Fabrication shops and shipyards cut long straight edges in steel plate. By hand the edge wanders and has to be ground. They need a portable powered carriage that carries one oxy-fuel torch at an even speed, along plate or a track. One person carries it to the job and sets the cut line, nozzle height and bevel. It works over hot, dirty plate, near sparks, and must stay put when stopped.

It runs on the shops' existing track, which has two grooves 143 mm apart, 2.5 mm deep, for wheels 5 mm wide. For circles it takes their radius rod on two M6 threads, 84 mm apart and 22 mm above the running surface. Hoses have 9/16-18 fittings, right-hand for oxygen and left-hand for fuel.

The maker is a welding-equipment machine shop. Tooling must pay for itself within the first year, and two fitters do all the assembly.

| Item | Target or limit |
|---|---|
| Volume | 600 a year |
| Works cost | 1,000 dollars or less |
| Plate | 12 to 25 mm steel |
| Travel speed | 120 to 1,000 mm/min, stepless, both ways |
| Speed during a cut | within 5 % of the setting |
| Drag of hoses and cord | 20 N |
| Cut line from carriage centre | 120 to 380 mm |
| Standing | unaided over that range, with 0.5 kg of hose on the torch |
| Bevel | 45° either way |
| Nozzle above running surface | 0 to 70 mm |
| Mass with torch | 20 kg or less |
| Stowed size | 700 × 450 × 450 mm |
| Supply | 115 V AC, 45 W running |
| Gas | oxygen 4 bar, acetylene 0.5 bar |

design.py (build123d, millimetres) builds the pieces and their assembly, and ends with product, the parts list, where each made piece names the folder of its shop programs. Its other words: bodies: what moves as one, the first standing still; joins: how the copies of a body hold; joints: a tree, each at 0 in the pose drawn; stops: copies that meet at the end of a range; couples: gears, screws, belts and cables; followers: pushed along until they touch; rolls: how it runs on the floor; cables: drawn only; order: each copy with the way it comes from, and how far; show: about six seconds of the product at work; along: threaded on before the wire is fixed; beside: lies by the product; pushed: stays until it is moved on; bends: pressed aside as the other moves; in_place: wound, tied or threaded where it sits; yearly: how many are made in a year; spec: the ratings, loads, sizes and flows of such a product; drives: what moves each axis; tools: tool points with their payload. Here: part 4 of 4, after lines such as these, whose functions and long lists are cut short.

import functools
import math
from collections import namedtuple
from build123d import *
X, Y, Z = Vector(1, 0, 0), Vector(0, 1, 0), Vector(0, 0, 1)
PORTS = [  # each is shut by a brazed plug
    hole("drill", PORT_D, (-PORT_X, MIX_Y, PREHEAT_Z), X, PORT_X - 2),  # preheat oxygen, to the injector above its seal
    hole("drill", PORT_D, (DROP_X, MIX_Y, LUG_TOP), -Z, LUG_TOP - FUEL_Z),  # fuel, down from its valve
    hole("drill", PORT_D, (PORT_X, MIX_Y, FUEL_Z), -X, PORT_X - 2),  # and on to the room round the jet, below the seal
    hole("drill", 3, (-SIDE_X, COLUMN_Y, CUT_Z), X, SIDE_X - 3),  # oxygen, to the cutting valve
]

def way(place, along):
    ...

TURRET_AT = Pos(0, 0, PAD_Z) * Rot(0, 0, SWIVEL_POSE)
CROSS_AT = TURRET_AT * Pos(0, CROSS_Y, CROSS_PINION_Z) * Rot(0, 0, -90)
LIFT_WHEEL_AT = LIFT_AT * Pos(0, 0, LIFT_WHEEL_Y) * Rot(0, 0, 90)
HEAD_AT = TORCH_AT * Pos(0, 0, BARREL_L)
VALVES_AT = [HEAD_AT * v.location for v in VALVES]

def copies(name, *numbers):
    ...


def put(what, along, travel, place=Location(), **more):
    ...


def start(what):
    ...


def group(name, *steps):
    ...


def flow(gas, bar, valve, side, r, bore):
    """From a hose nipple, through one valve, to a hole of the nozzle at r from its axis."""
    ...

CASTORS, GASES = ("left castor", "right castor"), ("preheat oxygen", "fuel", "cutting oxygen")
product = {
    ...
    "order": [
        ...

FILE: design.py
        group(
            "turret",
            start("Turret-1"),
            {"put": ["Gib-1"], "path": [way(TURRET_AT, -Z * 6), way(TURRET_AT, X * 105)]},
            put("Crossbar-1", -X, 430, TURRET_AT),
            put(copies("Bar stop", 1, 2), -Z, 15),
            put("Counterweight-1", X, 30, TURRET_AT),
            put("Counterweight pin-1", -Z, 30),
            put("Cross pinion-1", -Z, 65),
            put("Handwheel-1", Z, 25),
            put("Hub pin-3", X, 25, CROSS_AT),
            put("Gib screw-1", Z, 15),
        ),
        put("@turret", Z, 45),
        put("Turret washer-1", Z, 15),
        put("Spring washer-1", Z, 15),
        put("Turret nut-1", Z, 15),
        put("Angle clamp-1", -X, 35, TURRET_AT),
        put("Thumb screw-1", -Y, 25, TURRET_AT),
        put("Torch holder-1", Y, 35, TURRET_AT),
        put("Thumb screw-2", -X, 25, TURRET_AT),
        *[group(gas, start(f"Valve stem-{n}"), {"put": [f"Stem seal-{n}"], "in_place": "opened"}, put(f"Bonnet-{n}", Z, 40, place)) for n, (gas, place) in enumerate(zip(GASES, VALVES_AT), 1)],
        group("injector", start("Injector-1"), put("Gas plug-5", Z, 8), {"put": ["Injector seal-1"], "in_place": "opened"}),
        group(
            "torch",
            start("Torch head-1"),
            *[put(f"Gas plug-{n}", -h.along, 8, HEAD_AT) for n, h in enumerate(PORTS, 1)],
            put(["Oxygen nipple-1", "Fuel nipple-1"], Z, 12),
            put(copies("Gas tube", 1, 2), -Z, 10),
            put("Nozzle seat-1", -Z, 10),
            put("Barrel-1", -Z, 260),
            put("Torch rack-1", -X, 10, TURRET_AT),
            put(copies("Rack screw", 1, 2), -X, 15, TURRET_AT),
            put("@injector", Z, 60),
            put(copies("Non-return valve", 1, 2), Z, 20),
            *[put(f"@{gas}", Z, 25, place) for gas, place in zip(GASES, VALVES_AT)],
            *[put(knob, Z, 15, place) for knob, place in zip((*copies("Preheat knob", 1, 2), "Oxygen wheel-1"), VALVES_AT)],
            put("Nozzle-1", -Z, 15),
            put("Nozzle nut-1", -Z, 50),
        ),
        put("@torch", Z, 175),
        put(copies("Pinch screw", 1, 2), -Y, 25, TURRET_AT),
        put("Lift pinion-1", -Y, 70, TURRET_AT),
        put("Brake spring-1", Y, 40, TURRET_AT),
        put("Handwheel-2", Y, 25, TURRET_AT),
        put("Hub pin-4", X, 25, LIFT_WHEEL_AT),
        put(copies("Shield post", 1, 2), -X, 15),
        put("Heat shield-1", -X, 20),
        put(["Wing screw-1", "Shield screw-1"], -X, 15),
        put("Mains plug-1", Z, 30),
    ],
    "show": [
        {"move": {"cross slide": -100}, "seconds": 1},
        {"move": {"torch height": -30}, "seconds": 0.8},
        {"move": {"preheat oxygen": 360, "fuel": 70, "speed dial": -90}, "seconds": 0.7},
        {"move": {"cutting oxygen": 540, "direction": 13}, "seconds": 0.5},
        {"move": {"travel": -300}, "seconds": 2, "steady": True},
        {"move": {"bevel": 30, "swivel": -15, "tilt": 10}, "seconds": 1},
        {"move": {"travel": 0, "direction": -13}, "seconds": 2, "steady": True},
    ],
    "spec": {
        "grams": 18700,
        "volts": 115,
        "watts": 45,
        "flows": [flow("oxygen", 4, "preheat oxygen", -1, 2.9, 0.5), flow("acetylene", 0.5, "fuel", 1, 2.9, 0.8), flow("oxygen", 4, "cutting oxygen", -1, 0, 1.5)],
    },
}
